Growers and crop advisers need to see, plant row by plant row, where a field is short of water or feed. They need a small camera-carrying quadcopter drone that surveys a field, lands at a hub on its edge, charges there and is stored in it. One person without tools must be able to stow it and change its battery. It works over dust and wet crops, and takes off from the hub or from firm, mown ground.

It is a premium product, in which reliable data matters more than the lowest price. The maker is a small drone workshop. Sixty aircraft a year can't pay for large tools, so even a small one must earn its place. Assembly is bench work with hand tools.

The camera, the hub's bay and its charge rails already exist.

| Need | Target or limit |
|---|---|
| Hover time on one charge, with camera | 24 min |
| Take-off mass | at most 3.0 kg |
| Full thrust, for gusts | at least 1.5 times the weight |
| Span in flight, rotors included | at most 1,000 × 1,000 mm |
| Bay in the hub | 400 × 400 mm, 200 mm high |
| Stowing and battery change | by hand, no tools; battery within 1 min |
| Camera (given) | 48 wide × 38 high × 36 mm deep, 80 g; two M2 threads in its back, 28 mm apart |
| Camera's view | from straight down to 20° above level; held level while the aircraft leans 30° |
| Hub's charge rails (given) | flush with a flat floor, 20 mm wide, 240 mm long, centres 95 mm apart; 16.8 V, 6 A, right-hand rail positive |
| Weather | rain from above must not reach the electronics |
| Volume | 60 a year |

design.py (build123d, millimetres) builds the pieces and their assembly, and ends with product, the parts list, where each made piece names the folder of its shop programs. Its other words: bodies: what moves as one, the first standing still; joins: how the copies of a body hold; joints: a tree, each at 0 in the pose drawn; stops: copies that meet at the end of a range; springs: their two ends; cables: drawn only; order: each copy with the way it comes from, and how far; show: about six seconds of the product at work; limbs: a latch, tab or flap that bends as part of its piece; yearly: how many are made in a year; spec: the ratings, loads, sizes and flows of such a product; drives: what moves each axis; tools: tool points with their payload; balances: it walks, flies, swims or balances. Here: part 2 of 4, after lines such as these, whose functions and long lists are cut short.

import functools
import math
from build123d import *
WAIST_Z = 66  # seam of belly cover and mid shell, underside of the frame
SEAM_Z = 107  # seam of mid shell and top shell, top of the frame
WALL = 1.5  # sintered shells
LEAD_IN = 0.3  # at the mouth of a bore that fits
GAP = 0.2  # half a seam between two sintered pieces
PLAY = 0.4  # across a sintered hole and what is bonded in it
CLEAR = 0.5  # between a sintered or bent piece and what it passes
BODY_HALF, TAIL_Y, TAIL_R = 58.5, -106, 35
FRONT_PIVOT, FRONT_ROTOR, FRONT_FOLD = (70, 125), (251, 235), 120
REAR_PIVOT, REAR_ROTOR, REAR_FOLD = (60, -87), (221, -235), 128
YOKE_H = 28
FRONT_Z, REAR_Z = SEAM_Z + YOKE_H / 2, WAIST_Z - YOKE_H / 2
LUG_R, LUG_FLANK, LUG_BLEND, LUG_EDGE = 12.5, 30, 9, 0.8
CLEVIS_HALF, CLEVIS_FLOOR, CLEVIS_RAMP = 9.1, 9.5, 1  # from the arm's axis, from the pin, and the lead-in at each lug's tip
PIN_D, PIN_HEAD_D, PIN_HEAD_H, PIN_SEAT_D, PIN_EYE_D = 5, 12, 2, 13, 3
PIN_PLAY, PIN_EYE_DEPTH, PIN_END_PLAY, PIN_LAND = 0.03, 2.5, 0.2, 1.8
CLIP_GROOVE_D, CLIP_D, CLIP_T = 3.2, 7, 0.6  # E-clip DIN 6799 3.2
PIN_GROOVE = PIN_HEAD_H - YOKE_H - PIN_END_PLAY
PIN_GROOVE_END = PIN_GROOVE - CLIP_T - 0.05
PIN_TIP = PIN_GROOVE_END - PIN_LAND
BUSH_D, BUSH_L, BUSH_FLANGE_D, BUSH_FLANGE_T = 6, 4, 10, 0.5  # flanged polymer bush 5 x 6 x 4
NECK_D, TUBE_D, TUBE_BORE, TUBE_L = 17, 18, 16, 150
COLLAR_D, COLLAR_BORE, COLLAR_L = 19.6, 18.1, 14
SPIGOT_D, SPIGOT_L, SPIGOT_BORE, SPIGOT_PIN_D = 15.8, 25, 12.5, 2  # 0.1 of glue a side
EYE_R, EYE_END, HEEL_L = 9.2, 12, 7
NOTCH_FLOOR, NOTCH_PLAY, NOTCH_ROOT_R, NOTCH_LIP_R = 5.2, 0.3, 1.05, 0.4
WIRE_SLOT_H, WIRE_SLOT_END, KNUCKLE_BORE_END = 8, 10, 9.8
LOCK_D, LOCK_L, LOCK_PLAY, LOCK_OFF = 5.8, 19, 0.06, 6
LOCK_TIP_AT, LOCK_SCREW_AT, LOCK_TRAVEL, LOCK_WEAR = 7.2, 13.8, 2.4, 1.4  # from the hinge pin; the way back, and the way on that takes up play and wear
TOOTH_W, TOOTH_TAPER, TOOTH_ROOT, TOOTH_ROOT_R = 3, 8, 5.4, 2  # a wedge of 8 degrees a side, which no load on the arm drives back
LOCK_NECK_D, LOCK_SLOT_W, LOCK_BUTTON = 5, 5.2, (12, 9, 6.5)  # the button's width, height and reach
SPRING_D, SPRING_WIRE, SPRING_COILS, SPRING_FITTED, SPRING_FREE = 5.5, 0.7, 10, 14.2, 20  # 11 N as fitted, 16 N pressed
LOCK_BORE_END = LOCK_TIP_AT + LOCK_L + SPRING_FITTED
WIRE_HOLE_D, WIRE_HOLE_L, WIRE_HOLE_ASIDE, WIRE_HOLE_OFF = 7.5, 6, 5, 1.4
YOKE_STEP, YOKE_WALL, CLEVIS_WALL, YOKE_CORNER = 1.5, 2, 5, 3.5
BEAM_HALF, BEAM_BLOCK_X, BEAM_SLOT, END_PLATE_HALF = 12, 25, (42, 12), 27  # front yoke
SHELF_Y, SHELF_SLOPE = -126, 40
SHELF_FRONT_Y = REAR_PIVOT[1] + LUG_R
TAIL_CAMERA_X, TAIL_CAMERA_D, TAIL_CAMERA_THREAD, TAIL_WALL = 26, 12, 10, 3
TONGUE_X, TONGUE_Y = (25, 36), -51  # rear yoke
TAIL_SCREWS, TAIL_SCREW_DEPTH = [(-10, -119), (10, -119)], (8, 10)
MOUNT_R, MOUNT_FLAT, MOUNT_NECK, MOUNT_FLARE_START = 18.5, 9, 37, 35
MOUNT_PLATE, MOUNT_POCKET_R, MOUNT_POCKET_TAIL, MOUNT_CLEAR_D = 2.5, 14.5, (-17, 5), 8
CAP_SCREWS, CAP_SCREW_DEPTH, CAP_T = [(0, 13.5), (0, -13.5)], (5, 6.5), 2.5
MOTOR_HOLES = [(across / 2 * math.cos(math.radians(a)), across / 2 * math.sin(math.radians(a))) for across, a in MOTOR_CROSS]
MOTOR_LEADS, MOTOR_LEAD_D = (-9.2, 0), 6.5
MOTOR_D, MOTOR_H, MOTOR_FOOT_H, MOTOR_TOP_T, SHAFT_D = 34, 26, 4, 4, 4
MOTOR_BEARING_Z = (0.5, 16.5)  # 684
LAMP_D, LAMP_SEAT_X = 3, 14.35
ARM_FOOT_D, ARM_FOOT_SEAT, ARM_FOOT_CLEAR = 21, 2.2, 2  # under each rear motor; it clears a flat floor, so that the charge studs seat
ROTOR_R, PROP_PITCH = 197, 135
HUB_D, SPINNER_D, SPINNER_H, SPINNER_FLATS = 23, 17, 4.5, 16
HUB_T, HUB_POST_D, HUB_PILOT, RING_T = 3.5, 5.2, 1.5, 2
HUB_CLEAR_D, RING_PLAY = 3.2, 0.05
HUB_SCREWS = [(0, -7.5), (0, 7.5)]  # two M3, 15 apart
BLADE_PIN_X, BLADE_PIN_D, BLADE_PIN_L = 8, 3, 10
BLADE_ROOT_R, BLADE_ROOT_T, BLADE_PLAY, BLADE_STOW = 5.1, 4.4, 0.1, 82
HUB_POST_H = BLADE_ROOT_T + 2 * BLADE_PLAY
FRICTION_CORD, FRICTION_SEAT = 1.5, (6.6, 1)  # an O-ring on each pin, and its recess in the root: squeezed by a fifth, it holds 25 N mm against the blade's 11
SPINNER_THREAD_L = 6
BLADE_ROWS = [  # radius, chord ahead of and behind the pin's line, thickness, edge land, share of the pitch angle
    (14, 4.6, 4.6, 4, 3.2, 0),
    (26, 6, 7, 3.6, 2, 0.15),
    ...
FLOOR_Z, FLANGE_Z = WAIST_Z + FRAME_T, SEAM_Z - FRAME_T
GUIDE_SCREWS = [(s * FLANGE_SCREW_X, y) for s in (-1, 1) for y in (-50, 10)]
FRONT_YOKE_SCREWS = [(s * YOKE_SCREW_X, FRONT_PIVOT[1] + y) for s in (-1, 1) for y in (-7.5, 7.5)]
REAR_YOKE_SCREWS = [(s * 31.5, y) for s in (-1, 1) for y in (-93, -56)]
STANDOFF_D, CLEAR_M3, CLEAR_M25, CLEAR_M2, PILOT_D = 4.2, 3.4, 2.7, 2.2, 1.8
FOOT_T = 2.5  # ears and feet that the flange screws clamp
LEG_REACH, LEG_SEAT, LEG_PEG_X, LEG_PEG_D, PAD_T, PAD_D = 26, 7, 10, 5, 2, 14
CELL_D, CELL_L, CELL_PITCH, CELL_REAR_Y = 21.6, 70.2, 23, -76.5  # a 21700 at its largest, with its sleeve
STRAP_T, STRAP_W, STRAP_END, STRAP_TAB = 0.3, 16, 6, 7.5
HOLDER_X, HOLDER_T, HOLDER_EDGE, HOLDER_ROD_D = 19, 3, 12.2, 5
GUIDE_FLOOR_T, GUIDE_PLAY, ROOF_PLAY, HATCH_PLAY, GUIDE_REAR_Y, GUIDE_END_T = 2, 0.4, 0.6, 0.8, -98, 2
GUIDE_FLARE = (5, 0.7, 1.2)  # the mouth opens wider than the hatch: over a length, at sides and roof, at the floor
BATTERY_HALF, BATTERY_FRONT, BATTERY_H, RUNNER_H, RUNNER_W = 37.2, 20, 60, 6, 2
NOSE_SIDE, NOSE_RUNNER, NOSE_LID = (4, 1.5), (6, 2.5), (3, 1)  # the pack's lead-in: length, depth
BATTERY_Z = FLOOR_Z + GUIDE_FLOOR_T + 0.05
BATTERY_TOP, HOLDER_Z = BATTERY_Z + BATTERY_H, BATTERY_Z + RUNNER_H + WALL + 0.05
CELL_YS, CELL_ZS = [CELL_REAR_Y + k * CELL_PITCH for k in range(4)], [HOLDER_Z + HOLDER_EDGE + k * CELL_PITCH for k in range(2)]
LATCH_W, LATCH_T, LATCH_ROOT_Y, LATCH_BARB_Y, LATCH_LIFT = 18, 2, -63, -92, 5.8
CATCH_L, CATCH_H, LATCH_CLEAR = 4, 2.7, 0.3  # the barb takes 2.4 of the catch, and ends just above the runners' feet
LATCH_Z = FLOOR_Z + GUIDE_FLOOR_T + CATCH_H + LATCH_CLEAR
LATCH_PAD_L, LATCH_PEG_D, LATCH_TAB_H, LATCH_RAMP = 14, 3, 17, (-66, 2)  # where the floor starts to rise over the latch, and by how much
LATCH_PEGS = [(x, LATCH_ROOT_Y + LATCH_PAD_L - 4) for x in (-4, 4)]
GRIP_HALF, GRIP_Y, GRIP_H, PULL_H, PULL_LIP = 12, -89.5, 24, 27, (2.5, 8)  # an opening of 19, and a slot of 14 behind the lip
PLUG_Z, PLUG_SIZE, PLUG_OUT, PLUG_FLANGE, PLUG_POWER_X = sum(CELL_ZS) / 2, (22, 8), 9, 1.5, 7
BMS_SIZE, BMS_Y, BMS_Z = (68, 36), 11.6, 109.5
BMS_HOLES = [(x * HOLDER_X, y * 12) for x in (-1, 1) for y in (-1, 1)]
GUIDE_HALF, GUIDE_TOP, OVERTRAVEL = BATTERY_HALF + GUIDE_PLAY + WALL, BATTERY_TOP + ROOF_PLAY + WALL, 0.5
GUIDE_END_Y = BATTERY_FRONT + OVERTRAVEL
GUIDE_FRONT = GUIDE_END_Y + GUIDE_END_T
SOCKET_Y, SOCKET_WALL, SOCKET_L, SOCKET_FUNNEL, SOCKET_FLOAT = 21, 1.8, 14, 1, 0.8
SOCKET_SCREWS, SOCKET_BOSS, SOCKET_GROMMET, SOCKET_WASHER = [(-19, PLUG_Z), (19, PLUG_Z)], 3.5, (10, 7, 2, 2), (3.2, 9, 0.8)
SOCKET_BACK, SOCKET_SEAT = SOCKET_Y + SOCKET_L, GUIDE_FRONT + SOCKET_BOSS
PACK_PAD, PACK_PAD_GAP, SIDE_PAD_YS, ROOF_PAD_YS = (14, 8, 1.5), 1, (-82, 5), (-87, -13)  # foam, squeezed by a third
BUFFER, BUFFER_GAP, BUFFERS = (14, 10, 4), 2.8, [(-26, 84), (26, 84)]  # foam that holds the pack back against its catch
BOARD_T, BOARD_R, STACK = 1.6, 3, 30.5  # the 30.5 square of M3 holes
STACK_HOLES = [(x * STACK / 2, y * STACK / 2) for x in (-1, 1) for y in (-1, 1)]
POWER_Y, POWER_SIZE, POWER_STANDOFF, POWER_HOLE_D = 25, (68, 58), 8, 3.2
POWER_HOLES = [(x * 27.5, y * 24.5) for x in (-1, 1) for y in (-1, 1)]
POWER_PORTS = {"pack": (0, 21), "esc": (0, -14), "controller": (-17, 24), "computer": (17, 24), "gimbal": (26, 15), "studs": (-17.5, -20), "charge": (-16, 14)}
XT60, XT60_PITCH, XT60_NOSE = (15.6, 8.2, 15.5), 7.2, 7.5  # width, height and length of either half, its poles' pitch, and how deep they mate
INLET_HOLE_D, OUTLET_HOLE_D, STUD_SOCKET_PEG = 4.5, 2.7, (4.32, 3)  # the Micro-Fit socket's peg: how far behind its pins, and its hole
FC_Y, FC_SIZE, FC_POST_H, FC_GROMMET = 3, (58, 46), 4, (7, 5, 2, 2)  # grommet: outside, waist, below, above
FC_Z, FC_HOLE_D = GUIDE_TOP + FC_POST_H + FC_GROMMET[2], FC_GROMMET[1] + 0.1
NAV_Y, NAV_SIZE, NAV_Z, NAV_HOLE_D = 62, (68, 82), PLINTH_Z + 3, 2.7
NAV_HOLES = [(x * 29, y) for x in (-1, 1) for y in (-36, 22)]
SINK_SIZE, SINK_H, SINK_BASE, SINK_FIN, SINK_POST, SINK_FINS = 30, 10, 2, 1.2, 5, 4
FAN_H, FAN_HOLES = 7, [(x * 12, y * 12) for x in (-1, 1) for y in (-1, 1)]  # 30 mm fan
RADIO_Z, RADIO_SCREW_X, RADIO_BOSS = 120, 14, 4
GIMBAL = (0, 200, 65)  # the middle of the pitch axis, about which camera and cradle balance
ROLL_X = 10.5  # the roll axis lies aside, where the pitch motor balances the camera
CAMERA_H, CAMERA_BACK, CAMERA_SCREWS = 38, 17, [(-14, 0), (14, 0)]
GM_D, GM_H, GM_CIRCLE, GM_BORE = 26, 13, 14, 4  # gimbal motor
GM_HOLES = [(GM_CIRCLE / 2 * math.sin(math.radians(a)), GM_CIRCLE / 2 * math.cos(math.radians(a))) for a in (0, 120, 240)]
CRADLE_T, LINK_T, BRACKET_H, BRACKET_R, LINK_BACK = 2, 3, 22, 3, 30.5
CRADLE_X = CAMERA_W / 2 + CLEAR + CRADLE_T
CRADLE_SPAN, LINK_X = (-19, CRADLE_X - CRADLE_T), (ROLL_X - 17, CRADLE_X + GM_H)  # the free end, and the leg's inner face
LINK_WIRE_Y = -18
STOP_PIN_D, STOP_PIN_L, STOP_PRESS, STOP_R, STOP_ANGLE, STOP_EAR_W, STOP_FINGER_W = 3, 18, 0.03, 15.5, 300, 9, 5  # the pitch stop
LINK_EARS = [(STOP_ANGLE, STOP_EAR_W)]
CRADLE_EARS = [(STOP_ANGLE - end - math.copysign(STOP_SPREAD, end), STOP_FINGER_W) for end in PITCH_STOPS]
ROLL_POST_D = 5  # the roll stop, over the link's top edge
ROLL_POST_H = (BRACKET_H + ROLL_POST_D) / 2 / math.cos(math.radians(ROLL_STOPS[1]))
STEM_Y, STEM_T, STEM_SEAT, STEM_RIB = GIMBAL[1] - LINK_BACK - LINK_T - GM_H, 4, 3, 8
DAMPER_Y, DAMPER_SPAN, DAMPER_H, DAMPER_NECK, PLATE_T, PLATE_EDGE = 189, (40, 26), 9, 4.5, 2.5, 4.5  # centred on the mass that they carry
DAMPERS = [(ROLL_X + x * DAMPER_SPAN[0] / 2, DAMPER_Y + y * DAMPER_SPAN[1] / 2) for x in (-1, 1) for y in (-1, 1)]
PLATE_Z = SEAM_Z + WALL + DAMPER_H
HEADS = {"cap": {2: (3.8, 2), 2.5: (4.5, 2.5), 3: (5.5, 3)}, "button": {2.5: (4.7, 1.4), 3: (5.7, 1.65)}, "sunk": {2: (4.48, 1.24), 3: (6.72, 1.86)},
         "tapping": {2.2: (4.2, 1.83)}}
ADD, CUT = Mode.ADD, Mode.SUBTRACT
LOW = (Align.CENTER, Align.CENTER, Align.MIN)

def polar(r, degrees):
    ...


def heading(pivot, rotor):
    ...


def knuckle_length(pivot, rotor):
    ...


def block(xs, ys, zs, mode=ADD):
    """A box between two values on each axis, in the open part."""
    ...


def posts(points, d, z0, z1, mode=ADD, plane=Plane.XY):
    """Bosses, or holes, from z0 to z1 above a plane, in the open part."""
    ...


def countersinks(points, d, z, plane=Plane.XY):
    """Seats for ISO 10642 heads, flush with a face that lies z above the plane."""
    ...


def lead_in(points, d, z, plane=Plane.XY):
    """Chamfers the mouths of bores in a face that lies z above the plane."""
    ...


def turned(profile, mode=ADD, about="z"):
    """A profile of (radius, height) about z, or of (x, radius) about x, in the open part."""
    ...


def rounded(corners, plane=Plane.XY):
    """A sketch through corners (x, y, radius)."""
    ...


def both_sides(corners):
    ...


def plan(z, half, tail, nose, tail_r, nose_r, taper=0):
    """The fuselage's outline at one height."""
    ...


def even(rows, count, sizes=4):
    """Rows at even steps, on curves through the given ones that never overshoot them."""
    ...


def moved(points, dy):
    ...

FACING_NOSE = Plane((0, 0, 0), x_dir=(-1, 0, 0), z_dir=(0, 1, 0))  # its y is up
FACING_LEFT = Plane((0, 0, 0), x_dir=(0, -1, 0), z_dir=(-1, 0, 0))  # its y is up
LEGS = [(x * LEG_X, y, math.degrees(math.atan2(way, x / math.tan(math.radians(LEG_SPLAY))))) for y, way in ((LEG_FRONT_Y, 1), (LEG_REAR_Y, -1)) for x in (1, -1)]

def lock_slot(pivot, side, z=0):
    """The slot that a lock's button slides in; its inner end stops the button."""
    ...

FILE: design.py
def clevises(pivot, z, lock_way, fold_way):
    """Cuts both clevises of a yoke. lock_way: the lock lies above (1) or below (-1) the arm's axis; fold_way: the arms fold toward +y or -y."""
    x, y = pivot
    for side in (-1, 1):
        block((side * (x - CLEVIS_FLOOR), side * (x + 20)), (y - 50, y + 50), (z - CLEVIS_HALF, z + CLEVIS_HALF), CUT)
        mouth = [(x + LUG_R + out * CLEVIS_RAMP, CLEVIS_HALF + (1 + out) * CLEVIS_RAMP) for out in (-1, 1)]
        mouth = [(side * u, z + v, 0) for u, v in mouth] + [(side * u, z - v, 0) for u, v in reversed(mouth)]
        extrude(rounded(mouth, Plane.XZ.offset(-y)), LUG_R, both=True, mode=CUT)
        extrude(lock_slot(pivot, side, z + lock_way * (LOCK_OFF + 1)), lock_way * YOKE_H / 2, mode=CUT)
        posts([(y, z + lock_way * LOCK_OFF)], LOCK_D, side * (x - LOCK_BORE_END), side * (x - CLEVIS_FLOOR), CUT, Plane.YZ)
        with Locations(Plane((side * (x - CLEVIS_FLOOR), y + fold_way * WIRE_HOLE_ASIDE, z - lock_way * WIRE_HOLE_OFF), z_dir=(-side, 0, 0))):
            Cylinder(WIRE_HOLE_D / 2, WIRE_HOLE_L, align=LOW, mode=CUT)
            with Locations((0, 0, WIRE_HOLE_L)):
                Cone(WIRE_HOLE_D / 2, 0, 0.3 * WIRE_HOLE_D, align=LOW, mode=CUT)
    posts([(-x, y), (x, y)], PIN_D, z - YOKE_H / 2, z + YOKE_H / 2, CUT)
    posts([(-x, y), (x, y)], PIN_SEAT_D, z + YOKE_H / 2 - PIN_HEAD_H, z + YOKE_H / 2, CUT)
    lead_in([(-x, y), (x, y)], PIN_D, z + YOKE_H / 2 - PIN_HEAD_H)


def front_yoke_plan(z):
    x, y = FRONT_PIVOT
    apex = x + LUG_R / math.sin(math.radians(LUG_FLANK))
    root, plate = (apex - BODY_HALF) * math.tan(math.radians(LUG_FLANK)), BODY_HALF - YOKE_WALL
    aft = [(plate, -BEAM_HALF, 4.5), (plate, -END_PLATE_HALF, 0), (BODY_HALF, -END_PLATE_HALF, 0), (BODY_HALF, -root, LUG_BLEND)]
    side = aft + [(apex, 0, LUG_R)] + [(u, -v, r) for u, v, r in reversed(aft)]
    return rounded(both_sides([(u, y + v, r) for u, v, r in side]), Plane.XY.offset(z))


def front_yoke_pockets():
    """(sketch, depth): the trough of the beam, and the window that the motor leads drop through."""
    y, top = FRONT_PIVOT[1], Plane.XY.offset(FRONT_Z - YOKE_STEP)
    pocket = lambda half, wide: rounded(both_sides([(half, y - wide, YOKE_CORNER), (half, y + wide, YOKE_CORNER)]), top)
    depth = YOKE_H / 2 - YOKE_STEP
    return [(pocket(BEAM_BLOCK_X, BEAM_HALF - YOKE_WALL), depth - YOKE_WALL), (pocket(BEAM_SLOT[0] / 2, BEAM_SLOT[1] / 2), depth)]


def make_front_yoke():
    """Both front lugs on one beam."""
    x, y = FRONT_PIVOT
    with BuildPart() as yoke:
        extrude(front_yoke_plan(SEAM_Z), YOKE_H)
        block((YOKE_WALL - BODY_HALF, BODY_HALF - YOKE_WALL), (y - 30, y + 30), (FRONT_Z - YOKE_STEP, 140), CUT)
        for sketch, depth in front_yoke_pockets():
            extrude(sketch, -depth, mode=CUT)
        clevises(FRONT_PIVOT, FRONT_Z, -1, -1)
        posts(FRONT_YOKE_SCREWS, 3, SEAM_Z, FRONT_Z, CUT)
    return yoke.part


def shelf_corner():
    """Half the width of the tail shelf's rear face."""
    apex = REAR_PIVOT[0] + LUG_R / math.tan(math.radians(SHELF_SLOPE / 2))
    return apex - (SHELF_FRONT_Y - SHELF_Y) / math.tan(math.radians(SHELF_SLOPE))


def rear_yoke_plan(z):
    apex = REAR_PIVOT[0] + LUG_R / math.tan(math.radians(SHELF_SLOPE / 2))
    side = [(shelf_corner(), SHELF_Y, 2), (apex, SHELF_FRONT_Y, LUG_R), (TONGUE_X[1], SHELF_FRONT_Y, 4.5), (TONGUE_X[1], TONGUE_Y, 4), (TONGUE_X[0], TONGUE_Y, 4),
            (TONGUE_X[0], SHELF_FRONT_Y, 4.5)]
    return rounded(both_sides(side), Plane.XY.offset(z))


def rear_yoke_pockets():
    """(sketch, depth) from below: the room for leads and cameras, open to the front, and a deeper one between the lock housings."""
    x, y = REAR_PIVOT
    bottom, r = Plane.XY.offset(REAR_Z - YOKE_H / 2), YOKE_CORNER
    wall, back, front = x - CLEVIS_FLOOR - CLEVIS_WALL, SHELF_Y + TAIL_WALL, SHELF_FRONT_Y - YOKE_WALL
    boss_x, boss_y, block_x = TAIL_SCREWS[1][0] + 4, TAIL_SCREWS[1][1] + 4, x - LOCK_BORE_END - 3
    cheek = back + (wall - shelf_corner()) * math.tan(math.radians(SHELF_SLOPE))
    tail = [(boss_x, boss_y, 3), (boss_x, back, r), (shelf_corner(), back, r), (wall, cheek, r)]
    shallow = tail + [(wall, TONGUE_Y + 5, 0)]
    deep = tail + [(wall, y - 9.5, r), (block_x, y - 9.5, 3), (block_x, front, r)]
    return [(rounded(both_sides(shallow), bottom), YOKE_H / 2 + YOKE_STEP), (rounded(both_sides(deep), bottom), YOKE_H - YOKE_WALL)]


def make_rear_yoke():
    """The tail shelf with both rear lugs, hollow from below."""
    bottom = REAR_Z - YOKE_H / 2
    with BuildPart() as yoke:
        extrude(rear_yoke_plan(bottom), YOKE_H)
        chamfer(yoke.edges().group_by(Axis.Z)[-1], LUG_EDGE)
        for sketch, depth in rear_yoke_pockets():
            extrude(sketch, depth, mode=CUT)
        clevises(REAR_PIVOT, REAR_Z, 1, 1)
        posts(REAR_YOKE_SCREWS + [(x, y) for x, y, _ in LEGS if y < 0], 3, REAR_Z, WAIST_Z, CUT)
        posts(TAIL_SCREWS, 3, bottom, bottom + TAIL_SCREW_DEPTH[0], CUT)
        posts(TAIL_SCREWS, 2.5, bottom, bottom + TAIL_SCREW_DEPTH[1], CUT)
        posts([(-TAIL_CAMERA_X, REAR_Z), (TAIL_CAMERA_X, REAR_Z)], TAIL_CAMERA_THREAD, SHELF_Y, SHELF_Y + TAIL_WALL + 4, CUT, FACING_NOSE)
    return yoke.part


# ================================================================ Arms


def tooth_half(out):
    """Half the width of the lock's tooth, so far from the hinge pin."""
    return TOOTH_W / 2 + (out - LOCK_TIP_AT) * math.tan(math.radians(TOOTH_TAPER))


def eye_plan(pivot, rotor, fold, z=0):
    """A knuckle's eye: a heel that meets the clevis floor, and a notch for the lock's tooth, at each end of the fold.
    Each notch has its play toward its heel, so that the tooth wedges on the far flank and presses the heel home."""
    opened = 180 - abs(heading(pivot, rotor))
    lip = math.sqrt(EYE_R**2 - tooth_half(EYE_R) ** 2)
    notch = [(CLEVIS_FLOOR, -HEEL_L), (CLEVIS_FLOOR, -tooth_half(CLEVIS_FLOOR) - NOTCH_PLAY), (NOTCH_FLOOR, -tooth_half(NOTCH_FLOOR) - NOTCH_PLAY),
             (NOTCH_FLOOR, tooth_half(NOTCH_FLOOR)), (lip, tooth_half(lip))]
    first, last = ([tuple(polar(out, angle) + polar(hand * aside, angle + 90))[:2] for out, aside in notch] for angle, hand in ((opened, 1), (opened + fold, -1)))
    with BuildSketch(Plane.XY.offset(z)) as eye:
        with BuildLine():
            Polyline(*reversed(last), (EYE_END, -NECK_D / 2), (EYE_END, NECK_D / 2), *first)
            ThreePointArc(first[-1], polar(EYE_R, opened + fold / 2), last[-1])
        make_face()
        for corners, radius in (((2, 3), NOTCH_ROOT_R), ((1, 4), NOTCH_LIP_R)):
            fillet([eye.vertices().sort_by_distance(end[k])[0] for end in (first, last) for k in corners], radius)
    return eye.sketch


def knuckle(pivot, rotor, fold):
    """The pin's axis is z and the arm runs along x; turned over, it serves the other side."""
    neck, spigot, bore = NECK_D / 2, SPIGOT_D / 2, SPIGOT_BORE / 2
    shoulder = knuckle_length(pivot, rotor)
    end, point = shoulder + SPIGOT_L, KNUCKLE_BORE_END
    with BuildPart() as part:
        extrude(eye_plan(pivot, rotor, fold), neck, both=True)
        turned([(EYE_END, 0), (EYE_END, neck - 0.1), (shoulder, neck - 0.1), (shoulder, spigot), (end - 0.5, spigot), (end, spigot - 0.5), (end, 0)], about="x")
        turned([(point - bore * math.tan(math.radians(31)), 0), (point, bore), (end, bore), (end, 0)], CUT, "x")
        block((-20, WIRE_SLOT_END), (-20, 20), (-WIRE_SLOT_H / 2, WIRE_SLOT_H / 2), CUT)
        posts([(0, 0)], BUSH_D, -neck, neck, CUT)
        for face in (Plane.XY, -Plane.XY):
            lead_in([(0, 0)], BUSH_D, neck, face)
        posts([(shoulder + SPIGOT_L / 2, 0)], SPIGOT_PIN_D, -neck, neck, CUT)
    return part.part


def make_front_knuckle():
    return knuckle(FRONT_PIVOT, FRONT_ROTOR, FRONT_FOLD)


def make_rear_knuckle():
    return knuckle(REAR_PIVOT, REAR_ROTOR, REAR_FOLD)


def make_tube_collar():
    """A ferrule that keeps the tube's root from splitting, and covers its pin; z = 0 is the tube's end."""
    bore, r = COLLAR_BORE / 2, COLLAR_D / 2
    with BuildPart() as collar:
        turned([(bore, 0), (r, 0), (r, COLLAR_L - 0.4), (r - 0.4, COLLAR_L), (bore, COLLAR_L)])
    return collar.part


def make_hinge_pin():
    """A headed pin with a groove for its clip, and a centre at each end to grind it on; z = 0 is the underside of its head."""
    shank, head, groove, eye = (PIN_D - PIN_PLAY) / 2, PIN_HEAD_D / 2, CLIP_GROOVE_D / 2, PIN_EYE_D / 2
    floor = PIN_HEAD_H - PIN_EYE_DEPTH
    with BuildPart() as pin:
        turned([(0, PIN_TIP + 1.2), (0.7, PIN_TIP), (shank - 0.5, PIN_TIP), (shank, PIN_TIP + 0.5), (shank, PIN_GROOVE_END), (groove, PIN_GROOVE_END), (groove, PIN_GROOVE),
                (shank, PIN_GROOVE), (shank, 0), (head, 0), (head, PIN_HEAD_H - 0.5), (head - 0.5, PIN_HEAD_H), (eye, PIN_HEAD_H), (eye, floor), (0, floor - 0.6 * eye)])
    return pin.part


def tooth_plan(plane=Plane.XY):
    """The lock pin seen along its screw: y runs from its tip."""
    half = lambda y: tooth_half(LOCK_TIP_AT + y)
    side = [(half(0) - LEAD_IN, 0, 0), (half(LEAD_IN), LEAD_IN, 0), (half(TOOTH_ROOT), TOOTH_ROOT, TOOTH_ROOT_R), (LOCK_D, TOOTH_ROOT, 0), (LOCK_D, LOCK_L, 0)]
    return rounded(both_sides(side), plane)


def make_lock_pin():
    """A bolt with a flat, tapered tooth; its tip is at z = 0, and the button's screw runs along x"""
    r = (LOCK_D - LOCK_PLAY) / 2
    with BuildPart() as pin:
        turned([(0, 0), (r - LEAD_IN, 0), (r, LEAD_IN), (r, LOCK_L - 0.2), (r - 0.2, LOCK_L), (0, LOCK_L)])
        extrude(tooth_plan(Plane.YZ), LOCK_D, both=True, mode=Mode.INTERSECT)
        posts([(0, LOCK_SCREW_AT - LOCK_TIP_AT)], 2.5, -LOCK_D, LOCK_D, CUT, Plane.YZ)
    return pin.part


LOCK_BUTTON_Z = YOKE_H / 2 - LOCK_OFF + GAP


def make_lock_button():
    """Pushes the lock pin back; its neck sits astride the pin, whose axis is x, and keeps it from turning"""
    (wide, high, reach), back = LOCK_BUTTON, LOCK_NECK_D / 2
    with BuildPart() as button:
        extrude(rounded([(-back, -wide / 2, 0), (reach, -wide / 2, 5), (reach, wide / 2, 5), (-back, wide / 2, 0)], Plane.XY.offset(LOCK_BUTTON_Z)), high)
        block((-back, back), (-back, back), (LOCK_BUTTON_Z + FOOT_T, LOCK_BUTTON_Z + high), CUT)
        posts([(0, 0)], LOCK_NECK_D, 1.8, LOCK_BUTTON_Z)
        posts([(0, 0)], LOCK_D - LOCK_PLAY, -back, back, CUT, Plane.YZ)
        posts([(0, 0)], CLEAR_M25, 0, LOCK_BUTTON_Z + high, CUT)
    return button.part


def make_lock_spring():
    with BuildPart() as spring:
        posts([(0, 0)], SPRING_D, 0, SPRING_FITTED)
        posts([(0, 0)], SPRING_D - 2 * SPRING_WIRE, 0, SPRING_FITTED, CUT)
    return spring.part


def mount_flare():
    """The radius of the flare from neck to ball, and the point where it meets the ball."""
    neck = NECK_D / 2
    r = (MOUNT_FLARE_START**2 + neck**2 - MOUNT_R**2) / (2 * (MOUNT_R - neck))
    share = MOUNT_R / (MOUNT_R + r)
    return r, (-MOUNT_FLARE_START * share, (neck + r) * share)


def drop(z, r, tail_r):
    """A circle about the motor's axis, drawn out toward the tube."""
    tail_x = MOUNT_POCKET_TAIL[0]
    lean = math.degrees(math.acos((r - tail_r) / -tail_x))
    with BuildSketch(Plane.XY.offset(z)) as outline:
        with BuildLine():
            big = ThreePointArc(polar(r, lean - 180), (r, 0), polar(r, 180 - lean))
            small = CenterArc((tail_x, 0), tail_r, 180 - lean, 2 * lean)
            Line(big @ 1, small @ 0)
            Line(small @ 1, big @ 0)
        make_face()
    return outline.sketch


def mount_pocket(z):
    """The room under the motor, with a lobe for each outer screw's head and a pillar for each cap screw."""
    with BuildSketch(Plane.XY.offset(z)) as pocket:
        add(drop(0, MOUNT_POCKET_R, MOUNT_POCKET_TAIL[1]))
        with Locations(*MOTOR_HOLES[:2]):
            Circle(2.9)
        with Locations(*CAP_SCREWS):
            Circle(2.2, mode=CUT)
        for x, y in CAP_SCREWS:
            fillet(pocket.vertices().filter_by(lambda v: v.distance_to((x, y, 0)) < 2.3 and math.hypot(v.X, v.Y) > MOUNT_POCKET_R - 0.1), 2.1)
    return pocket.sketch


def make_motor_mount():
    """A ball with two flats that flares out of the tube; the motor's axis is z and the tube lies toward -x."""
    neck, spigot, end = NECK_D / 2, SPIGOT_D / 2, -MOUNT_NECK - SPIGOT_L
    flare, meet = mount_flare()
    ceiling = MOUNT_FLAT - MOUNT_PLATE
    with BuildPart() as mount:
        with BuildSketch():
            with BuildLine():
                Polyline((MOUNT_R, 0), (end, 0), (end, spigot - 0.5), (end + 0.5, spigot), (-MOUNT_NECK, spigot), (-MOUNT_NECK, neck), (-MOUNT_FLARE_START, neck))
                RadiusArc((-MOUNT_FLARE_START, neck), meet, -flare)
                RadiusArc(meet, (MOUNT_R, 0), MOUNT_R)
            make_face()
        revolve(axis=Axis.X)
        for side in (-1, 1):
            block((-40, 20), (-20, 20), (side * MOUNT_FLAT, side * 20), CUT)
        posts([(0, 0)], SPIGOT_BORE, end, MOUNT_POCKET_TAIL[0] + 3, CUT, Plane.YZ)
        posts([(0, 0)], LAMP_D + 0.1, MOUNT_R - 7, MOUNT_R, CUT, Plane.YZ)
        extrude(mount_pocket(ceiling), -2 * MOUNT_FLAT, mode=CUT)
        for points, d in ((MOTOR_HOLES, CLEAR_M3), ([(0, 0)], MOUNT_CLEAR_D), ([MOTOR_LEADS], MOTOR_LEAD_D)):
            posts(points, d, ceiling, MOUNT_FLAT, CUT)
        posts(CAP_SCREWS, 2, -MOUNT_FLAT, CAP_SCREW_DEPTH[0] - MOUNT_FLAT, CUT)
        posts(CAP_SCREWS, 1.6, -MOUNT_FLAT, CAP_SCREW_DEPTH[1] - MOUNT_FLAT, CUT)
        posts([(-MOUNT_NECK - SPIGOT_L / 2, 0)], SPIGOT_PIN_D, -neck, 0, CUT)
    return mount.part


def cap_plate():
    """The plate under a motor mount, in the open part."""
    r, tail_r = math.sqrt(MOUNT_R**2 - MOUNT_FLAT**2), MOUNT_POCKET_TAIL[1] + 1.5
    loft([drop(0, r, tail_r), drop(-CAP_T, r - 1.8, tail_r - 1.8)], ruled=True)
    posts(CAP_SCREWS, CLEAR_M2, -CAP_T, 0, CUT)


def make_mount_cap():
    """Closes a front mount from below; z = 0 lies on its lower flat"""
    with BuildPart() as cap:
        cap_plate()
        posts([(0, 0)], 20, -1.3, 0, CUT)
        posts(CAP_SCREWS, 4.2, -CAP_T, -1.2, CUT)
        with Locations((0, 0, -CAP_T)), GridLocations(4, 1, 3, 1):
            Box(1.5, 12, CAP_T, align=LOW, mode=CUT)
    return cap.part


ARM_FOOT_H = REAR_Z - MOUNT_FLAT - PAD_T - ARM_FOOT_CLEAR


def make_arm_foot():
    """Closes a rear mount, and keeps its low rotor off the ground; hollow, with vents and a drain; z = 0 lies on the mount's lower flat"""
    top, toe = ARM_FOOT_D / 2, PAD_D / 2
    with BuildPart() as foot:
        cap_plate()
        posts(CAP_SCREWS, 4.2, -CAP_T, -ARM_FOOT_SEAT, CUT)
        turned([(0, 0), (top, 0), (top, -CAP_T), (toe, -ARM_FOOT_H), (0, -ARM_FOOT_H)])
        turned([(0, 0), (top - WALL, 0), (top - WALL, -CAP_T), (toe - WALL, 2 - ARM_FOOT_H), (2, 2 - ARM_FOOT_H), (2, -ARM_FOOT_H), (0, -ARM_FOOT_H)], CUT)
        with BuildSketch(Plane.YZ):
            with Locations((0, -13)):
                SlotOverall(12, 3, rotation=90)
        extrude(amount=top, both=True, mode=CUT)
    return foot.part


# ================================================================ Propeller


def make_prop_hub():
    """z = 0 lies on the motor's bell, centred on the end of its shaft."""
    pins = [(-BLADE_PIN_X, 0), (BLADE_PIN_X, 0)]
    with BuildPart() as hub:
        posts([(0, 0)], HUB_D, 0, HUB_T)
        posts([(0, 0)], HUB_POST_D, HUB_T, HUB_T + HUB_POST_H)
        posts([(0, 0)], 3, 0, HUB_T + HUB_POST_H, CUT)
        posts([(0, 0)], SHAFT_D + 0.1, 0, HUB_PILOT + 0.2, CUT)
        posts(pins, BLADE_PIN_D, 0, HUB_T, CUT)
        lead_in(pins, BLADE_PIN_D, HUB_T)
        posts(HUB_SCREWS, HUB_CLEAR_D, 0, HUB_T, CUT)
        countersinks(HUB_SCREWS, 3, HUB_T)
    return hub.part


def make_hub_ring():
    """Ties the tops of the two blade pins together."""
    with BuildPart() as ring:
        posts([(0, 0)], HUB_D, 0, RING_T)
        chamfer(ring.edges().group_by(Axis.Z)[-1], 0.4)
        posts([(0, 0)], HUB_CLEAR_D, 0, RING_T, CUT)
        posts([(-BLADE_PIN_X, 0), (BLADE_PIN_X, 0)], BLADE_PIN_D + RING_PLAY, 0, RING_T, CUT)
        lead_in([(-BLADE_PIN_X, 0), (BLADE_PIN_X, 0)], BLADE_PIN_D + RING_PLAY, 0, -Plane.XY)
    return ring.part


SPINNER_RIM = 1.5
SPINNER_DOME_R = ((SPINNER_D / 2) ** 2 + (SPINNER_H - SPINNER_RIM) ** 2) / (2 * (SPINNER_H - SPINNER_RIM))


def make_spinner():
    """A domed screw that closes the hub; z = 0 bears on the ring."""
    r, tip = SPINNER_D / 2, -RING_T - SPINNER_THREAD_L
    with BuildPart() as spinner:
        with BuildSketch(Plane.XZ):
            with BuildLine():
                Polyline((0, SPINNER_H), (0, tip), (1.1, tip), (1.5, tip + 0.4), (1.5, 0), (r, 0), (r, SPINNER_RIM))
                RadiusArc((r, SPINNER_RIM), (0, SPINNER_H), -SPINNER_DOME_R)
            make_face()
        revolve(axis=Axis.Z)
        for side in (-1, 1):  # spanner flats
            block((-r, r), (side * SPINNER_FLATS / 2, side * 10), (0, SPINNER_H), CUT)
    return spinner.part

def blade_stations():
    """For each section: x from the pin, its leading and trailing points (y, z), its thickness, its edge land and the share of its crown that lies on the back."""
    stations = []
    for radius, ahead, behind, thick, land, share in even(BLADE_ROWS, 17, 3):
        slope = share * PROP_PITCH / (2 * math.pi * radius)
        stations.append((radius - BLADE_PIN_X, (ahead, ahead * slope), (-behind, -behind * slope), thick, land, 0.5 + 0.35 * share))
    return stations


def blade(hand):
    """The pin's axis is z and the blade runs along x; hand 1 turns anticlockwise."""
    crown = [(0, 0), (0.08, 0.55), (0.3, 1), (0.65, 0.7), (1, 0)]  # share of the chord, share of the crown
    with BuildPart() as part:
        for x, lead, trail, thick, land, camber in blade_stations():
            on = lambda t, lift: (hand * (lead[0] + t * (trail[0] - lead[0])), lead[1] + t * (trail[1] - lead[1]) + lift)
            with BuildSketch(Plane.YZ.offset(x)):
                with BuildLine():
                    back = Spline([on(t, land / 2 + camber * (thick - land) * c) for t, c in crown], periodic=False)
                    face = Spline([on(t, -land / 2 - (1 - camber) * (thick - land) * c) for t, c in crown], periodic=False)
                    Line(back @ 0, face @ 0)
                    Line(back @ 1, face @ 1)
                make_face()
        loft()
        with BuildSketch():
            Circle(BLADE_ROOT_R)
            Rectangle(BLADE_ROWS[0][0] - BLADE_PIN_X + 1, 2 * BLADE_ROOT_R, align=(Align.MIN, Align.CENTER))
            Circle(BLADE_PIN_D / 2 + BLADE_PLAY, mode=CUT)
        extrude(amount=BLADE_ROOT_T / 2, both=True)
        posts([(0, 0)], FRICTION_SEAT[0], BLADE_ROOT_T / 2 - FRICTION_SEAT[1], BLADE_ROOT_T / 2, CUT)
    return part.part


def make_blade_ccw():
    return blade(1)


def make_blade_cw():
    return blade(-1)


# ================================================================ Battery


def battery_plan(z, inset=0):
    """The pack's outline: its rear face is the fuselage's own, and its nose is tapered."""
    half, front = BATTERY_HALF - inset, BATTERY_FRONT - inset
    with BuildSketch() as outline:
        add(plan(0, BODY_HALF - inset, TAIL_Y + inset, 100, TAIL_R - inset, 10))
        add(rounded(both_sides([(half, TAIL_Y - 1, 0), (half, BATTERY_FRONT - NOSE_SIDE[0] - inset / 3, 0), (half - NOSE_SIDE[1] + inset / 4, front, 0)])), mode=Mode.INTERSECT)
    return Pos(0, 0, z) * outline.sketch


def nose_ramp(z, size, way):
    """Cuts the lead-in across the pack's nose, in the open part; way is 1 on its underside and -1 on its top."""
    length, depth = size
    extrude(rounded([(BATTERY_FRONT - length, z, 0), (BATTERY_FRONT, z, 0), (BATTERY_FRONT, z + way * depth, 0)], Plane.YZ), BATTERY_HALF, both=True, mode=CUT)


def make_battery_case():
    """A tub on four runners. Its rear face has a recess for the thumb that lifts the latch, and over it a lipped pocket for the finger that pulls"""
    floor, lid, pull = BATTERY_Z + RUNNER_H, BATTERY_TOP - WALL, BATTERY_Z + GRIP_H + WALL
    with BuildPart() as case:
        extrude(battery_plan(BATTERY_Z), lid - BATTERY_Z)
        extrude(battery_plan(floor + WALL, WALL), BATTERY_H, mode=CUT)
        block((RUNNER_W - BATTERY_HALF, BATTERY_HALF - RUNNER_W), (TAIL_Y + 3.5, 30), (60, floor), CUT)
        for x in (-HOLDER_X, HOLDER_X):
            block((x - RUNNER_W / 2, x + RUNNER_W / 2), (TAIL_Y + 2, BATTERY_FRONT), (BATTERY_Z, floor))
        nose_ramp(BATTERY_Z, NOSE_RUNNER, 1)
        block((-GRIP_HALF - WALL, GRIP_HALF + WALL), (TAIL_Y + 1, GRIP_Y + WALL), (floor, pull + PULL_H + WALL))
        block((-GRIP_HALF, GRIP_HALF), (-110, GRIP_Y), (60, BATTERY_Z + GRIP_H), CUT)
        block((-GRIP_HALF, GRIP_HALF), (TAIL_Y + PULL_LIP[0], GRIP_Y), (pull, pull + PULL_H), CUT)
        block((-GRIP_HALF, GRIP_HALF), (-110, GRIP_Y), (pull + PULL_LIP[1], pull + PULL_H), CUT)
        for z, half, mode in ((floor + WALL, GRIP_HALF + WALL, ADD), (floor, GRIP_HALF, CUT)):  # the floor rises over the latch
            extrude(rounded([(LATCH_RAMP[0], z, 0), (GRIP_Y, z + LATCH_RAMP[1], 0), (GRIP_Y, z, 0)], Plane.YZ), half, both=True, mode=mode)
        posts(LATCH_PEGS, LATCH_PEG_D + PLAY, floor, floor + WALL, CUT)
        with BuildSketch(Plane.XY.offset(floor)):  # vents for heat and for a cell's gas, where no rain falls in
            with Locations(*[(x, y + CELL_PITCH / 2) for x in (-27.5, 27.5) for y in CELL_YS]):
                SlotOverall(11, 4)
        extrude(amount=WALL, mode=CUT)
        # the plug drops into a slot, and its flange into a groove behind the wall
        (w, h), groove = ((v + PLAY) / 2 for v in PLUG_SIZE), BATTERY_FRONT - WALL - PLUG_FLANGE - GAP
        for side in (-1, 1):
            block((side * w, side * (w + PLUG_FLANGE + WALL)), (groove - WALL, BATTERY_FRONT - WALL), (floor + WALL, PLUG_Z + h))
        block((-w - PLUG_FLANGE, w + PLUG_FLANGE), (groove, BATTERY_FRONT - WALL), (PLUG_Z - h - PLUG_FLANGE, lid), CUT)
        block((-w, w), (BATTERY_FRONT - WALL, BATTERY_FRONT), (PLUG_Z - h, lid), CUT)
    return case.part


def make_battery_latch():
    """A sprung arm between the runners, which no shelf touches; a thumb lifts its barb with under 10 N, and a pull on the pack draws it deeper"""
    floor, tab, pad = BATTERY_Z + RUNNER_H, BATTERY_Z + LATCH_TAB_H, LATCH_ROOT_Y + LATCH_PAD_L
    riser, over, tip = LATCH_BARB_Y - LATCH_T, LATCH_Z + LATCH_T, LATCH_Z - CATCH_H
    side = [(pad, floor, 0), (pad, LATCH_Z + 1, 0), (pad - 3, LATCH_Z, 0), (LATCH_BARB_Y + 6.5, LATCH_Z, 0), (LATCH_BARB_Y + 1.5, tip, 0), (LATCH_BARB_Y + 0.2, tip, 0),
            (LATCH_BARB_Y, LATCH_Z, 0), (riser, LATCH_Z, 1), (riser, tab, 0.8), (TAIL_Y + 0.5, tab, 0), (TAIL_Y + 0.5, tab + LATCH_T, 0),
            (LATCH_BARB_Y, tab + LATCH_T, 1.5), (LATCH_BARB_Y, over, 0.8), (LATCH_ROOT_Y, over, 0.8), (LATCH_ROOT_Y, floor, 0)]
    with BuildPart() as latch:
        extrude(rounded(side, Plane.YZ), LATCH_W / 2, both=True)
        posts(LATCH_PEGS, LATCH_PEG_D, floor, floor + 1.2)
    return latch.part


def make_battery_lid():
    """Two ribs hold the cells' holder down, and a tongue closes the plug's slot"""
    lid = BATTERY_TOP - WALL
    with BuildPart() as part:
        extrude(battery_plan(lid - WALL, WALL + GAP), WALL)
        extrude(battery_plan(lid - WALL, WALL + GAP + 1), WALL, mode=CUT)
        extrude(battery_plan(lid, 0.3), WALL)
        for x in (-HOLDER_X, HOLDER_X):
            block((x - 1, x + 1), (CELL_YS[0] - 8, CELL_YS[-1] + 8), (CELL_ZS[1] + HOLDER_EDGE + GAP, lid))
        block((-PLUG_SIZE[0] / 2, PLUG_SIZE[0] / 2), (BATTERY_FRONT - WALL - 2 * GAP, BATTERY_FRONT - 0.3), (PLUG_Z + PLUG_SIZE[1] / 2 + PLUG_FLANGE + GAP, lid))
        nose_ramp(BATTERY_TOP, NOSE_LID, -1)
    return part.part


def make_cell_holder():
    """Two plates on three rods keep the cells 1.4 apart, and carry the protection board"""
    cells, holes = [(y, z) for y in CELL_YS for z in CELL_ZS], moved(BMS_HOLES, BMS_Z)
    with BuildPart() as holder:
        with BuildSketch(Plane.YZ.offset(-HOLDER_X), Plane.YZ.offset(HOLDER_X)):
            with Locations((sum(CELL_YS) / len(CELL_YS), PLUG_Z)):
                RectangleRounded(CELL_YS[-1] - CELL_YS[0] + 2 * HOLDER_EDGE, CELL_PITCH + 2 * HOLDER_EDGE, 2)
        extrude(amount=HOLDER_T / 2, both=True)
        posts([(y + CELL_PITCH / 2, PLUG_Z) for y in CELL_YS[:-1]], HOLDER_ROD_D, -HOLDER_X, HOLDER_X, plane=Plane.YZ)
        posts(holes, 5.5, CELL_YS[-1] + 5, BMS_Y - BOARD_T, plane=FACING_NOSE)
        posts(holes, PILOT_D, BMS_Y - BOARD_T - 5.6, BMS_Y, CUT, FACING_NOSE)
        posts(cells, CELL_D + PLAY, -CELL_L / 2, CELL_L / 2, CUT, Plane.YZ)
    return holder.part


def strap(columns, tab=0):
    """Joins the ends of one or two pairs of cells; a lead is soldered to the tab before the strap is welded on."""
    with BuildPart() as part:
        with BuildSketch():
            with Locations((0, tab / 2)):
                RectangleRounded(STRAP_W + (columns - 1) * CELL_PITCH, 2 * STRAP_END + CELL_PITCH + tab, 2)
            with GridLocations(CELL_PITCH, CELL_PITCH, columns, 2):
                SlotOverall(8, 1.2, rotation=90, mode=CUT)  # parts the two spot welds
        extrude(amount=STRAP_T)
    return part.part


def make_link_strap():
    return strap(2)


def make_end_strap():
    return strap(1, STRAP_TAB)


def pad_places():
    """Where the foam pads lie in the guide's walls and roof; z runs from each one's back toward the pack."""
    walls = [Plane((side * (BATTERY_HALF + PACK_PAD_GAP), y, PLUG_Z), x_dir=(0, 1, 0), z_dir=(-side, 0, 0)) for side in (1, -1) for y in SIDE_PAD_YS]
    roof = [Plane((0, y, BATTERY_TOP + PACK_PAD_GAP), x_dir=(1, 0, 0), z_dir=(0, 0, -1)) for y in ROOF_PAD_YS]
    return [plane.location for plane in walls + roof]


def buffer_places():
    return [Pos(x, BATTERY_FRONT + BUFFER_GAP, z) * Plane.XZ.location for x, z in BUFFERS]


def make_pack_pad():
    return make_slab(*PACK_PAD)


def make_pack_buffer():
    return make_slab(*BUFFER)


def make_battery_guide():
    """A tunnel with a flared mouth; it carries the pack's catch, the floating socket, the radio and the flight controller"""
    inner, floor, roof = GUIDE_HALF - WALL, FLOOR_Z + GUIDE_FLOOR_T, GUIDE_TOP - WALL
    length, out, down = GUIDE_FLARE
    with BuildPart() as guide:
        section = [(GUIDE_HALF, FLOOR_Z, 1), (GUIDE_HALF, GUIDE_TOP, 1)]
        extrude(rounded(both_sides(section), Plane.XZ.offset(-GUIDE_FRONT)), GUIDE_FRONT - GUIDE_REAR_Y)
        block((-inner, inner), (-110, GUIDE_END_Y), (floor, roof), CUT)
        loft([rounded(both_sides([(inner + k * out, floor - k * down, 0), (inner + k * out, roof + k * out, 0)]), Plane.XZ.offset(-y))
              for k, y in ((1, GUIDE_REAR_Y), (0, GUIDE_REAR_Y + length))], mode=CUT)
        face, top = LATCH_BARB_Y - 0.05, floor + CATCH_H
        extrude(rounded([(face, FLOOR_Z, 0), (face, top, 0), (face - CATCH_L, top, 1.2), (face - CATCH_L, FLOOR_Z, 0)], Plane.YZ), LATCH_W / 2, both=True)
        with BuildSketch(Plane.YZ):
            with Locations(*[(y, z) for y in (-68, -35, -2) for z in (85, 119)]):
                RectangleRounded(26, 17, 4)
        extrude(amount=50, both=True, mode=CUT)
        with BuildSketch(Plane.XY.offset(floor)):
            with Locations((0, -35)):
                RectangleRounded(2 * (HOLDER_X - 3), 94, 6)
            with Locations(*[(x, -20) for x in (-27.5, 27.5)]):
                RectangleRounded(11, 56, 4)
            with Locations(*[(x, y - 1) for x, y in REAR_YOKE_SCREWS]):
                SlotCenterToCenter(2, 6.6, rotation=90)
        extrude(amount=-GUIDE_FLOOR_T, mode=CUT)
        with BuildSketch(Plane.XY.offset(roof)):
            with Locations((0, -50)):
                RectangleRounded(62, 60, 5)
            with Locations((0, FC_Y)):
                RectangleRounded(62, 20, 5)
        extrude(amount=WALL, mode=CUT)
        with Locations(*[place * Pos(0, 0, -1) for place in buffer_places()]):
            Box(BUFFER[0] + 3, BUFFER[1] + 3, GUIDE_END_T, align=LOW)
        for places, (w, l, h) in ((pad_places(), PACK_PAD), (buffer_places(), BUFFER)):  # a recess for each piece of foam
            with Locations(*places):
                Box(w + 2 * CLEAR, l + 2 * CLEAR, h, align=LOW, mode=CUT)
        posts(GUIDE_SCREWS, 8, SEAM_Z, SEAM_Z + FOOT_T)
        for x, y in GUIDE_SCREWS:
            block((x, math.copysign(inner + 0.5, x)), (y - 4, y + 4), (SEAM_Z, SEAM_Z + FOOT_T))
        posts(GUIDE_SCREWS, CLEAR_M3, SEAM_Z, SEAM_Z + FOOT_T, CUT)
        posts(moved(STACK_HOLES, FC_Y), 7.4, GUIDE_TOP - 1, GUIDE_TOP + FC_POST_H)
        posts(moved(STACK_HOLES, FC_Y), 4, roof, GUIDE_TOP + FC_POST_H, CUT)
        # a window that the socket floats in, and bosses for its screws and the radio's
        w, h = (v / 2 + SOCKET_WALL + SOCKET_FLOAT for v in PLUG_SIZE)
        block((-w, w), (GUIDE_END_Y, GUIDE_FRONT), (PLUG_Z - h, PLUG_Z + h), CUT)
        for points, d, hole, top in ((SOCKET_SCREWS, SOCKET_GROMMET[0], 4, SOCKET_SEAT), ([(-RADIO_SCREW_X, RADIO_Z), (RADIO_SCREW_X, RADIO_Z)], 5.5, PILOT_D, GUIDE_FRONT + RADIO_BOSS)):
            posts(points, d, GUIDE_FRONT, top, plane=FACING_NOSE)
            posts(points, hole, GUIDE_END_Y, top, CUT, FACING_NOSE)
    return guide.part


# ================================================================ Gimbal


def make_gimbal_mount():
    """A ribbed plate that floats on the dampers, with a stem down to the roll motor and a post that stops the roll; x = 0 is the roll axis"""
    r, z, back, front = GM_D / 2, GIMBAL[2], STEM_Y - STEM_T, DAMPERS[-1][1] + PLATE_EDGE
    post, reach = z + ROLL_POST_H, STEM_Y + GM_H + LINK_T
    with BuildPart() as mount:
        outline = [(r + 2, back, 2), (DAMPER_SPAN[0] / 2 + PLATE_EDGE, DAMPERS[0][1] - 6, 5), (DAMPER_SPAN[0] / 2 + PLATE_EDGE, front, PLATE_EDGE)]
        extrude(rounded(both_sides(outline), Plane.XY.offset(PLATE_Z)), PLATE_T)
        posts([(x - ROLL_X, y) for x, y in DAMPERS], DAMPER_NECK, PLATE_Z, PLATE_Z + PLATE_T, CUT)
        block((-r, r), (back, STEM_Y), (z, PLATE_Z + PLATE_T))
        posts([(0, z)], GM_D, back, STEM_Y, plane=FACING_NOSE)
        rib = [(STEM_Y, z + r + 1, 0), (STEM_Y + STEM_RIB, z + r + 14, 0), (STEM_Y + STEM_RIB, PLATE_Z - 5, 0), (front - 2, PLATE_Z - 2, 0), (front - 2, PLATE_Z, 0), (STEM_Y, PLATE_Z, 0)]
        for x in (-r, r - 2):
            extrude(rounded(rib, Plane.YZ.offset(x)), 2, dir=(1, 0, 0))
        posts([(0, post)], ROLL_POST_D, STEM_Y, reach, plane=FACING_NOSE)
        extrude(rounded([(STEM_Y, post, 0), (reach, post, 0), (reach, post + 3, 0), (STEM_Y, post + 15, 0)], Plane.YZ), WALL, both=True)
        posts(moved(GM_HOLES, z), CLEAR_M2, back, STEM_Y, CUT, FACING_NOSE)
        posts(moved(GM_HOLES, z), 4.4, back, STEM_Y - STEM_SEAT, CUT, FACING_NOSE)
        posts([(0, z)], GM_BORE + 1, back, STEM_Y, CUT, FACING_NOSE)
    return mount.part


def bracket_leg(length, ears, plane=Plane.XY):
    """A strip with a round end about the pitch axis, and ears (angle, width) for the pitch stop."""
    with BuildSketch(plane) as leg:
        Circle(BRACKET_H / 2)
        Rectangle(length, BRACKET_H, align=(Align.MAX, Align.CENTER))
        for angle, width in ears:
            with Locations(polar(STOP_R / 2, angle)):
                SlotCenterToCenter(STOP_R, width, rotation=angle)
    return leg.sketch


def bracket(span, back, t, ears):
    """An L of sheet about the pitch axis, in the open part; span runs from its free end to its leg's inner face."""
    (left, right), far = span, BRACKET_H
    section = [(left, -back, 0), (left, -back - t, 0), (right + t, -back - t, 2 * t), (right + t, far, 0), (right, far, 0), (right, -back, t)]
    extrude(rounded(section), far, both=True)
    extrude(bracket_leg(back + t, ears, Plane.YZ), 60, both=True, mode=Mode.INTERSECT)
    fillet(edges().filter_by(Axis.Y).group_by(Axis.X)[0], BRACKET_R)


STOP_PIN_AT = tuple(polar(STOP_R, STOP_ANGLE))[:2]


def make_gimbal_link():
    """The roll stage: an arm from the roll motor to the pitch motor, with an ear for the stop pin"""
    right = LINK_X[1]
    with BuildPart() as link:
        bracket(LINK_X, LINK_BACK, LINK_T, LINK_EARS)
        roll = FACING_NOSE.shift_origin((ROLL_X, 0, 0))
        for points, d in ((GM_HOLES, CLEAR_M2), ([(0, 0)], GM_BORE + 1)):
            posts(points, d, -LINK_BACK - LINK_T, -LINK_BACK, CUT, roll)
            posts(points, d, right, right + LINK_T, CUT, Plane.YZ)
        posts([(LINK_WIRE_Y, 0)], GM_BORE + 1, right, right + LINK_T, CUT, Plane.YZ)
        countersinks(GM_HOLES, 2, -LINK_BACK, roll)
        posts([STOP_PIN_AT], STOP_PIN_D - STOP_PRESS, right, right + LINK_T, CUT, Plane.YZ)
        lead_in([STOP_PIN_AT], STOP_PIN_D - STOP_PRESS, right + LINK_T, Plane.YZ)
    return link.part


def make_camera_cradle():
    """The pitch stage, with a finger for each end of its range"""
    inner = CRADLE_SPAN[1]
    with BuildPart() as cradle:
        bracket(CRADLE_SPAN, CAMERA_BACK, CRADLE_T, CRADLE_EARS)
        for points, d in ((GM_HOLES, CLEAR_M2), ([(0, 0)], GM_BORE + 1)):
            posts(points, d, inner, CRADLE_X, CUT, Plane.YZ)
        countersinks(GM_HOLES, 2, -inner, FACING_LEFT)
        posts(CAMERA_SCREWS, CLEAR_M2, -CAMERA_BACK - CRADLE_T, -CAMERA_BACK, CUT, FACING_NOSE)
    return cradle.part


# ================================================================ Boards and cooling


def board(size, holes, d):
    with BuildPart() as part:
        with BuildSketch():
            RectangleRounded(*size, BOARD_R)
            with Locations(*holes):
                Circle(d / 2, mode=CUT)
        extrude(amount=BOARD_T)
    return part.part


def poles(port):
    """The two contacts of an XT60 connector on the power board, minus first."""
    x, y = POWER_PORTS[port]
    return [(x - XT60_PITCH / 2, y), (x + XT60_PITCH / 2, y)]


def make_power_board():
    with BuildPart() as part:
        add(board(POWER_SIZE, POWER_HOLES, POWER_HOLE_D))
        posts(poles("pack"), INLET_HOLE_D, 0, BOARD_T, CUT)
        posts(poles("esc"), OUTLET_HOLE_D, 0, BOARD_T, CUT)
        (x, y), (behind, d) = POWER_PORTS["studs"], STUD_SOCKET_PEG
        posts([(x, y - behind)], d, 0, BOARD_T, CUT)
    return part.part


def make_flight_controller():
    return board(FC_SIZE, STACK_HOLES, FC_HOLE_D)


def make_navigation_board():
    return board(NAV_SIZE, NAV_HOLES, NAV_HOLE_D)


def sink_section():
    """(y, z) round the profile: thin fins between two thick ones that take the fan's screws."""
    half, post = SINK_SIZE / 2, FAN_HOLES[-1][1]
    pitch = (2 * post - SINK_POST + SINK_FIN) / (SINK_FINS + 1)
    fins = [(post, SINK_POST)] + [(pitch * ((SINK_FINS - 1) / 2 - k), SINK_FIN) for k in range(SINK_FINS)] + [(-post, SINK_POST)]
    teeth = [p for y, w in fins for p in ((y + w / 2, SINK_BASE), (y + w / 2, SINK_H), (y - w / 2, SINK_H), (y - w / 2, SINK_BASE))]
    return [(-half, 0), (half, 0), (half, SINK_BASE), *teeth, (-half, SINK_BASE)]


def make_heat_sink():
    with BuildPart() as sink:
        extrude(rounded([(*p, 0) for p in sink_section()], Plane.YZ), SINK_SIZE / 2, both=True)
        posts(FAN_HOLES, 2.5, 0, SINK_H, CUT)
    return sink.part


# ================================================================ Bought parts, to their catalogue sizes


def make_screw(kind, d, length):
    head, high = HEADS[kind][d]
    r, tip = d / 2, 0.12 * d
    shank = [(0, -length), (0.2, -length), (r, 0.8 * d - length)] if kind == "tapping" else [(0, -length), (r - tip, -length), (r, tip - length)]
    crown = {
        "cap": [(r, 0), (head / 2, 0), (head / 2, 0.9 * high), (head / 2 - 0.1 * high, high), (0, high)],
        "sunk": [(r, -high), (head / 2, 0), (0, 0)],
    }.get(kind, [(r, 0), (head / 2, 0), (head / 2, 0.2 * high), (0.42 * head, 0.6 * high), (0.25 * head, high), (0, high)])
    with BuildPart() as screw:
        turned(shank + crown)
        with BuildSketch(Plane.XY.offset(0 if kind == "sunk" else high)):
            RegularPolygon(d * (0.4 if kind == "cap" else 0.32), 6, major_radius=False)
        extrude(amount=-0.55 * high, mode=CUT)
    return screw.part


def make_sleeve(bore, outside, z0, z1):
    """Inserts, standoffs, washers, bearing rings and windows."""
    with BuildPart() as sleeve:
        posts([(0, 0)], outside, z0, z1)
        if bore:
            posts([(0, 0)], bore, z0, z1, CUT)
    return sleeve.part


def make_dowel(d, length):
    with BuildPart() as dowel:
        posts([(0, 0)], d, 0, length)
        chamfer(dowel.edges().filter_by(GeomType.CIRCLE), d / 10)
    return dowel.part


def make_o_ring(bore, cord):
    with BuildPart() as ring:
        Torus((bore + cord) / 2, cord / 2)
    return ring.part


def make_hinge_clip():
    """Its mouth opens toward -x."""
    with BuildPart() as clip:
        with BuildSketch():
            Circle(CLIP_D / 2)
            Circle(CLIP_GROOVE_D / 2, mode=CUT)
            Polygon((0, 0), (-CLIP_D, 0.62 * CLIP_D), (-CLIP_D, -0.62 * CLIP_D), align=None, mode=CUT)
            Rectangle(CLIP_D, 2.7, align=(Align.MAX, Align.CENTER), mode=CUT)
        extrude(amount=CLIP_T)
    return clip.part


def make_bush():
    """z = 0 is the underside of its flange."""
    bore = PIN_D / 2 + 0.02
    with BuildPart() as bush:
        turned([(bore, BUSH_FLANGE_T - BUSH_L), (BUSH_D / 2, BUSH_FLANGE_T - BUSH_L), (BUSH_D / 2, 0), (BUSH_FLANGE_D / 2, 0), (BUSH_FLANGE_D / 2, 0.2),
                (BUSH_FLANGE_D / 2 - LEAD_IN, BUSH_FLANGE_T), (bore, BUSH_FLANGE_T)])
    return bush.part


def make_arm_tube():
    with BuildPart() as tube:
        posts([(0, 0)], TUBE_D, 0, TUBE_L, plane=Plane.YZ)
        posts([(0, 0)], TUBE_BORE, 0, TUBE_L, CUT, Plane.YZ)
        posts([(SPIGOT_L / 2, 0), (TUBE_L - SPIGOT_L / 2, 0)], SPIGOT_PIN_D, -TUBE_D, 0, CUT)
    return tube.part


def make_motor_stator():
    """Foot, bearing tube and twelve-toothed core; z = 0 is the foot's underside."""
    low, high = MOTOR_BEARING_Z
    with BuildPart() as stator:
        turned([(4.5, 0), (MOTOR_D / 2 - 1, 0), (MOTOR_D / 2, 1.5), (MOTOR_D / 2, MOTOR_FOOT_H), (6, MOTOR_FOOT_H), (6, high + 4), (4.5, high + 4), (4.5, high),
                (3.75, high), (3.75, low + 4), (4.5, low + 4)])
        with BuildSketch(Plane.XY.offset(7.5)):
            Circle(14)
            Circle(12.8, mode=CUT)
            with PolarLocations(13.5, 12, 15):
                Rectangle(3, 1.6, mode=CUT)
            with PolarLocations(10, 12):
                Rectangle(6, 2.2)
            Circle(7.5)
            Circle(5.5, mode=CUT)
        extrude(amount=11)
        posts(MOTOR_HOLES, 3, 0, MOTOR_FOOT_H, CUT)
        with PolarLocations(-MOTOR_LEADS[0], 4):
            Cylinder(MOTOR_LEAD_D / 2, MOTOR_FOOT_H, align=LOW, mode=CUT)
    return stator.part


def make_motor_winding():
    with BuildPart() as winding:
        with Locations((0, 0, 13)), PolarLocations(10.3, 12):
            Box(4.2, 4.1, 14)
            Box(5, 2.2, 11, mode=CUT)
        turned([(8, 5), (12, 5), (12, 6.2), (8, 6.2)])
    return winding.part


def make_motor_bell():
    """Bell, fourteen magnets and shaft."""
    r, under, shaft = MOTOR_D / 2, MOTOR_H - MOTOR_TOP_T, SHAFT_D / 2
    with BuildPart() as bell:
        turned([(0, -1.2), (shaft, -1.2), (shaft, -0.15), (1.6, -0.15), (1.6, 0.5), (shaft, 0.5), (shaft, MOTOR_BEARING_Z[1] + 4), (2.7, MOTOR_BEARING_Z[1] + 4), (2.7, under),
                (r - 1, under), (r - 1, 5), (r, 5), (r, MOTOR_H - 2), (r - 1.5, MOTOR_H), (shaft, MOTOR_H), (shaft, MOTOR_H + HUB_PILOT), (0, MOTOR_H + HUB_PILOT)])
        with Locations((0, 0, 13)), PolarLocations(15.2, 14):
            Box(1.8, 5, 12)
        with BuildSketch(Plane.XY.offset(under)):
            with PolarLocations(13.4, 8):
                SlotOverall(6, 2, rotation=90)
        extrude(amount=MOTOR_TOP_T, mode=CUT)
        posts(HUB_SCREWS, 3, under, MOTOR_H, CUT)
    return bell.part


def make_lamp():
    """LED 3; z = 0 is the underside of its flange."""
    with BuildPart() as lamp:
        posts([(0, 0)], 3.8, 0, 1)
        posts([(0, 0)], LAMP_D, 1, 5.16)
        fillet(lamp.edges().group_by(Axis.Z)[-1], 1.4)
        for x in (-1.25, 1.25):
            block((x - 0.25, x + 0.25), (-0.25, 0.25), (-4, 0))
    return lamp.part


def make_small_camera(body_d, flange_d, flange_t, length):
    """A barrel camera; z = 0 is the back of its flange and it looks along z."""
    with BuildPart() as camera:
        turned([(0, -length), (body_d / 2, -length), (body_d / 2, 0), (flange_d / 2, 0), (flange_d / 2, flange_t - 0.6), (flange_d / 2 - 0.6, flange_t), (0.3 * flange_d, flange_t),
                (0.28 * flange_d, flange_t - 0.4), (0, flange_t)])
    return camera.part
